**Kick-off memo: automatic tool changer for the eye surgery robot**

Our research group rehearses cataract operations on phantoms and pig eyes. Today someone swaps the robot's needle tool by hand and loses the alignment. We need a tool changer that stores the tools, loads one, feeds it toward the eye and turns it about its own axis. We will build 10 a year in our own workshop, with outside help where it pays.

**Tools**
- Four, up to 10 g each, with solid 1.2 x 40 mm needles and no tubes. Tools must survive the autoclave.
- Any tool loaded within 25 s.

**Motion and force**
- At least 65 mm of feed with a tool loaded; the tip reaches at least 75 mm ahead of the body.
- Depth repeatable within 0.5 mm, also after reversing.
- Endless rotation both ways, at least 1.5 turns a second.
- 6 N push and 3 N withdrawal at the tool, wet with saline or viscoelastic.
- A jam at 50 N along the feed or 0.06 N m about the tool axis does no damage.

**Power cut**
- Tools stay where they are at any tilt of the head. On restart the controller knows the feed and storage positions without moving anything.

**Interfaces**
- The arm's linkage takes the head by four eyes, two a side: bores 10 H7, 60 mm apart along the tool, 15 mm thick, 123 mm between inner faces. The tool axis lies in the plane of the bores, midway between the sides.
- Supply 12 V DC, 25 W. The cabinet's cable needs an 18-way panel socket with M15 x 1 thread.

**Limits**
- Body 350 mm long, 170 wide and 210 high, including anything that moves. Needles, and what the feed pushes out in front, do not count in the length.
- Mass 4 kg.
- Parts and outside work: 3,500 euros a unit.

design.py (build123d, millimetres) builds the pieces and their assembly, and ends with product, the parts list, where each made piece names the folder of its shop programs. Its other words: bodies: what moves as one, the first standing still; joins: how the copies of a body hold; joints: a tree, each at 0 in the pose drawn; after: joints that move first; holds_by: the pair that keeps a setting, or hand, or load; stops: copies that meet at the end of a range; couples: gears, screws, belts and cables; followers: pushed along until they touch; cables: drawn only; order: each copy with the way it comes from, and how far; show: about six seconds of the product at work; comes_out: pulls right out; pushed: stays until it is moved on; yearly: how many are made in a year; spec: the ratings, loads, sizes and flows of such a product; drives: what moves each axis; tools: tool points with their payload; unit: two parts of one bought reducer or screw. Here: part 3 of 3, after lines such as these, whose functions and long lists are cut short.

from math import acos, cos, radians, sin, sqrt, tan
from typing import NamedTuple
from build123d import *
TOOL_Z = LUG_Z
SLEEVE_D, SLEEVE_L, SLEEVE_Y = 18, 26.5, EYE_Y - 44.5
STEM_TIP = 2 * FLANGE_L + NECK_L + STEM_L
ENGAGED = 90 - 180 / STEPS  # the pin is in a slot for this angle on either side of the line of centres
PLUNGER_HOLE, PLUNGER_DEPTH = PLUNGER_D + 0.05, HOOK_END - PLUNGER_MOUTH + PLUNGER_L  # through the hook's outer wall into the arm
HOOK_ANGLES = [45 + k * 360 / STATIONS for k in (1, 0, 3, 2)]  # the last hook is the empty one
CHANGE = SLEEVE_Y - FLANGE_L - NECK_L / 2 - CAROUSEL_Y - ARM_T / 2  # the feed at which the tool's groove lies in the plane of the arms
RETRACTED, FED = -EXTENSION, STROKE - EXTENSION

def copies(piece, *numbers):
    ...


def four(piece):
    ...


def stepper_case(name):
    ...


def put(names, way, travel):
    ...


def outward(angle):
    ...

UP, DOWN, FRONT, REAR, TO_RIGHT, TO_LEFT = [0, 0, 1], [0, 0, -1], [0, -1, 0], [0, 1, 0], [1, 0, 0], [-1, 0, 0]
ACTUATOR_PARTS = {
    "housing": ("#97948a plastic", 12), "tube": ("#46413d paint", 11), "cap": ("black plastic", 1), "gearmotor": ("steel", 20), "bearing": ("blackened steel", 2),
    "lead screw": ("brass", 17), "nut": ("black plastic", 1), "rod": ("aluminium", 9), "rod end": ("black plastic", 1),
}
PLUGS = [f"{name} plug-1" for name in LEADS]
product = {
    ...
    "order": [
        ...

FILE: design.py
        put(["Foot dowel-1", "Foot dowel-2", "Bearer dowel-1"], UP, 60),
        put([*copies("Standoff", *range(1, 7)), "Retract stand-1"], UP, 70),
        put(copies("Stand screw", 3, 4), DOWN, 15),
        put("Main socket-1", REAR, 25),
        {"group": "board", "steps": [{"put": ["Junction board-1"]}, put(PLUGS, UP, 15)]},
        put("@board", UP, 70),
        put(copies("Board screw", 1, 2), UP, 70),
        {"group": "tool sensor", "steps": [{"put": ["Sensor stand-1"]}, put("Tool sensor-1", FRONT, 15), put(copies("Tapping screw", 1, 2), FRONT, 20)]},
        put("@tool sensor", UP, 70),
        put(copies("Stand screw", 1, 2), UP, 70),
        put("Retract sensor-1", UP, 70),
        put(copies("Sensor screw", 1, 2), UP, 70),
        {"group": "slide", "steps": [
            {"put": ["Rail bearer-1"]},
            put("Rail-1", UP, 20),
            put(four("Rail screw"), UP, 25),
            put("Guide block-1", FRONT, 85),
            put("Spin mount-1", UP, 50),
            put(four("Block screw"), UP, 40),
            put([*stepper_case("Spin motor"), "Spin motor rotor-1"], REAR, 60),
            put(four("Spin motor screw"), FRONT, 45),
            *[put(part, UP, 40) for part in ("Lead post-1", "Loop clip-1", "Post screw-1")],
            put([f"Actuator {part}-1" for part in ACTUATOR_PARTS], DOWN, 30),
            put(copies("Rod spacer", 1, 2), DOWN, 15),
            put("Anchor block-1", REAR, 15),
            put(["Rod pin-1", "Anchor pin-1"], TO_RIGHT, 45),
            put(copies("Pin clip", 1, 2), DOWN, 10),
        ]},
        put("@slide", UP, 80),
        put(four("Bearer screw"), UP, 60),
        put(copies("Anchor screw", 1, 2), REAR, 30),
        put([*copies("Spindle race", 1, 2), "Spindle cage-1"], FRONT, 20),
        {"group": "sleeve", "steps": [{"put": ["Sleeve-1"]}, put("Sleeve insert-1", FRONT, 25)]},
        put("@sleeve", FRONT, 50),
        put("Set screw-1", TO_LEFT, 20),
        put(copies("Foot shim", 1, 2), UP, 60),
        {"group": "bracket", "steps": [
            {"put": ["Bracket-1"]},
            put("Bush-1", FRONT, 20),
            put("Bush-2", REAR, 20),
            put(copies("Mount dowel", 1, 2), UP, 15),
        ]},
        put("@bracket", UP, 70),
        put(copies("Foot screw", *range(1, 9)), UP, 110),
        put("Index mount-1", UP, 20),
        put(four("Mount screw"), UP, 55),
        put([*stepper_case("Index motor"), "Index motor rotor-1"], REAR, 60),
        put(four("Index motor screw"), FRONT, 30),
        {"group": "driver", "steps": [{"put": ["Geneva driver-1"]}, put("Drive pin-1", FRONT, 12)]},
        put("@driver", FRONT, 25),
        put("Set screw-2", TO_LEFT, 25),
        {"group": "carousel", "steps": [
            {"put": ["Carousel-1"]},
            *[put([f"Plunger-{k}", f"Plunger ball-{k}"], outward(HOOK_ANGLES[(k - 1) // 2]), PLUNGER_DEPTH + 3) for k in range(1, 9)],
            put("Carousel shaft-1", REAR, 15),
            put("Encoder magnet-1", REAR, 10),
            put("Carousel screw-1", FRONT, 20),
            *[put(part, REAR, 85) for part in ("Thrust washer-2", "Thrust cage-1", "Thrust washer-1")],
        ]},
        put("@carousel", FRONT, 145),
        *[put(part, REAR, 20) for part in ("Thrust washer-3", "Thrust cage-2", "Thrust washer-4", "Shaft collar-1")],
        put("Set screw-3", TO_LEFT, 20),
        {"group": "encoder", "steps": [{"put": ["Encoder holder-1"]}, put("Encoder-1", FRONT, 10)]},
        {"put": ["@encoder"], "path": [[0, 0, -20], [0, 25, 0]]},
        put(copies("Holder screw", 1, 2), REAR, 30),
        *[put(part, TO_RIGHT, 20) for part in ("Loop clip-2", "Tapping screw-3")],
        *[put(part, REAR, 15) for part in ("Cable clip-1", "Clip screw-1")],
        put("Board cover-1", UP, 30),
        put(four("Cover screw"), UP, 30),
        *[{"group": f"tool {k}", "steps": [{"put": [f"Tool body-{k}"]}, put(f"Stem-{k}", FRONT, 22), put(f"Needle-{k}", FRONT, 20)]} for k in (1, 2, 3, 4)],
        *[put(f"@tool {k}", outward(angle + 90), 16) for k, angle in enumerate(HOOK_ANGLES[:3], 1)],
        put("@tool 4", FRONT, 25),
    ],
    "show": [
        {"move": {"feed": FED}, "seconds": 0.7},
        {"move": {"spin": 360}, "seconds": 0.7},
        {"move": {"feed": CHANGE}, "seconds": 1},
        {"move": {"index": 180 + ENGAGED}, "seconds": 1},
        {"move": {"index": 360}, "seconds": 0.4},
        {"move": {"feed": RETRACTED, "strip tool": CHANGE - RETRACTED}, "seconds": 0.6},
        {"move": {"feed": CHANGE, "strip tool": 0}, "seconds": 0.6},
        {"move": {"index": 180 - ENGAGED}, "seconds": 1},
        {"move": {"index": 0}, "seconds": 0.4},
        {"move": {"feed": 0, "spin": 0}, "seconds": 0.8},
    ],
    "spec": {
        "grams": 3200, "volts": 12, "watts": 25,
        "loads": [{"joint": "feed", "newtons": 50}, {"joint": "index", "newton_metres": 0.28}, {"joint": "spin", "newton_metres": 0.06},
                  {"on": "Stem-4", "newtons": 6, "way": REAR, "at": [0, SLEEVE_Y - STEM_TIP, TOOL_Z]},
                  {"on": "Stem-4", "newtons": 3, "way": FRONT, "at": [0, SLEEVE_Y - STEM_TIP, TOOL_Z]}],
    },
}
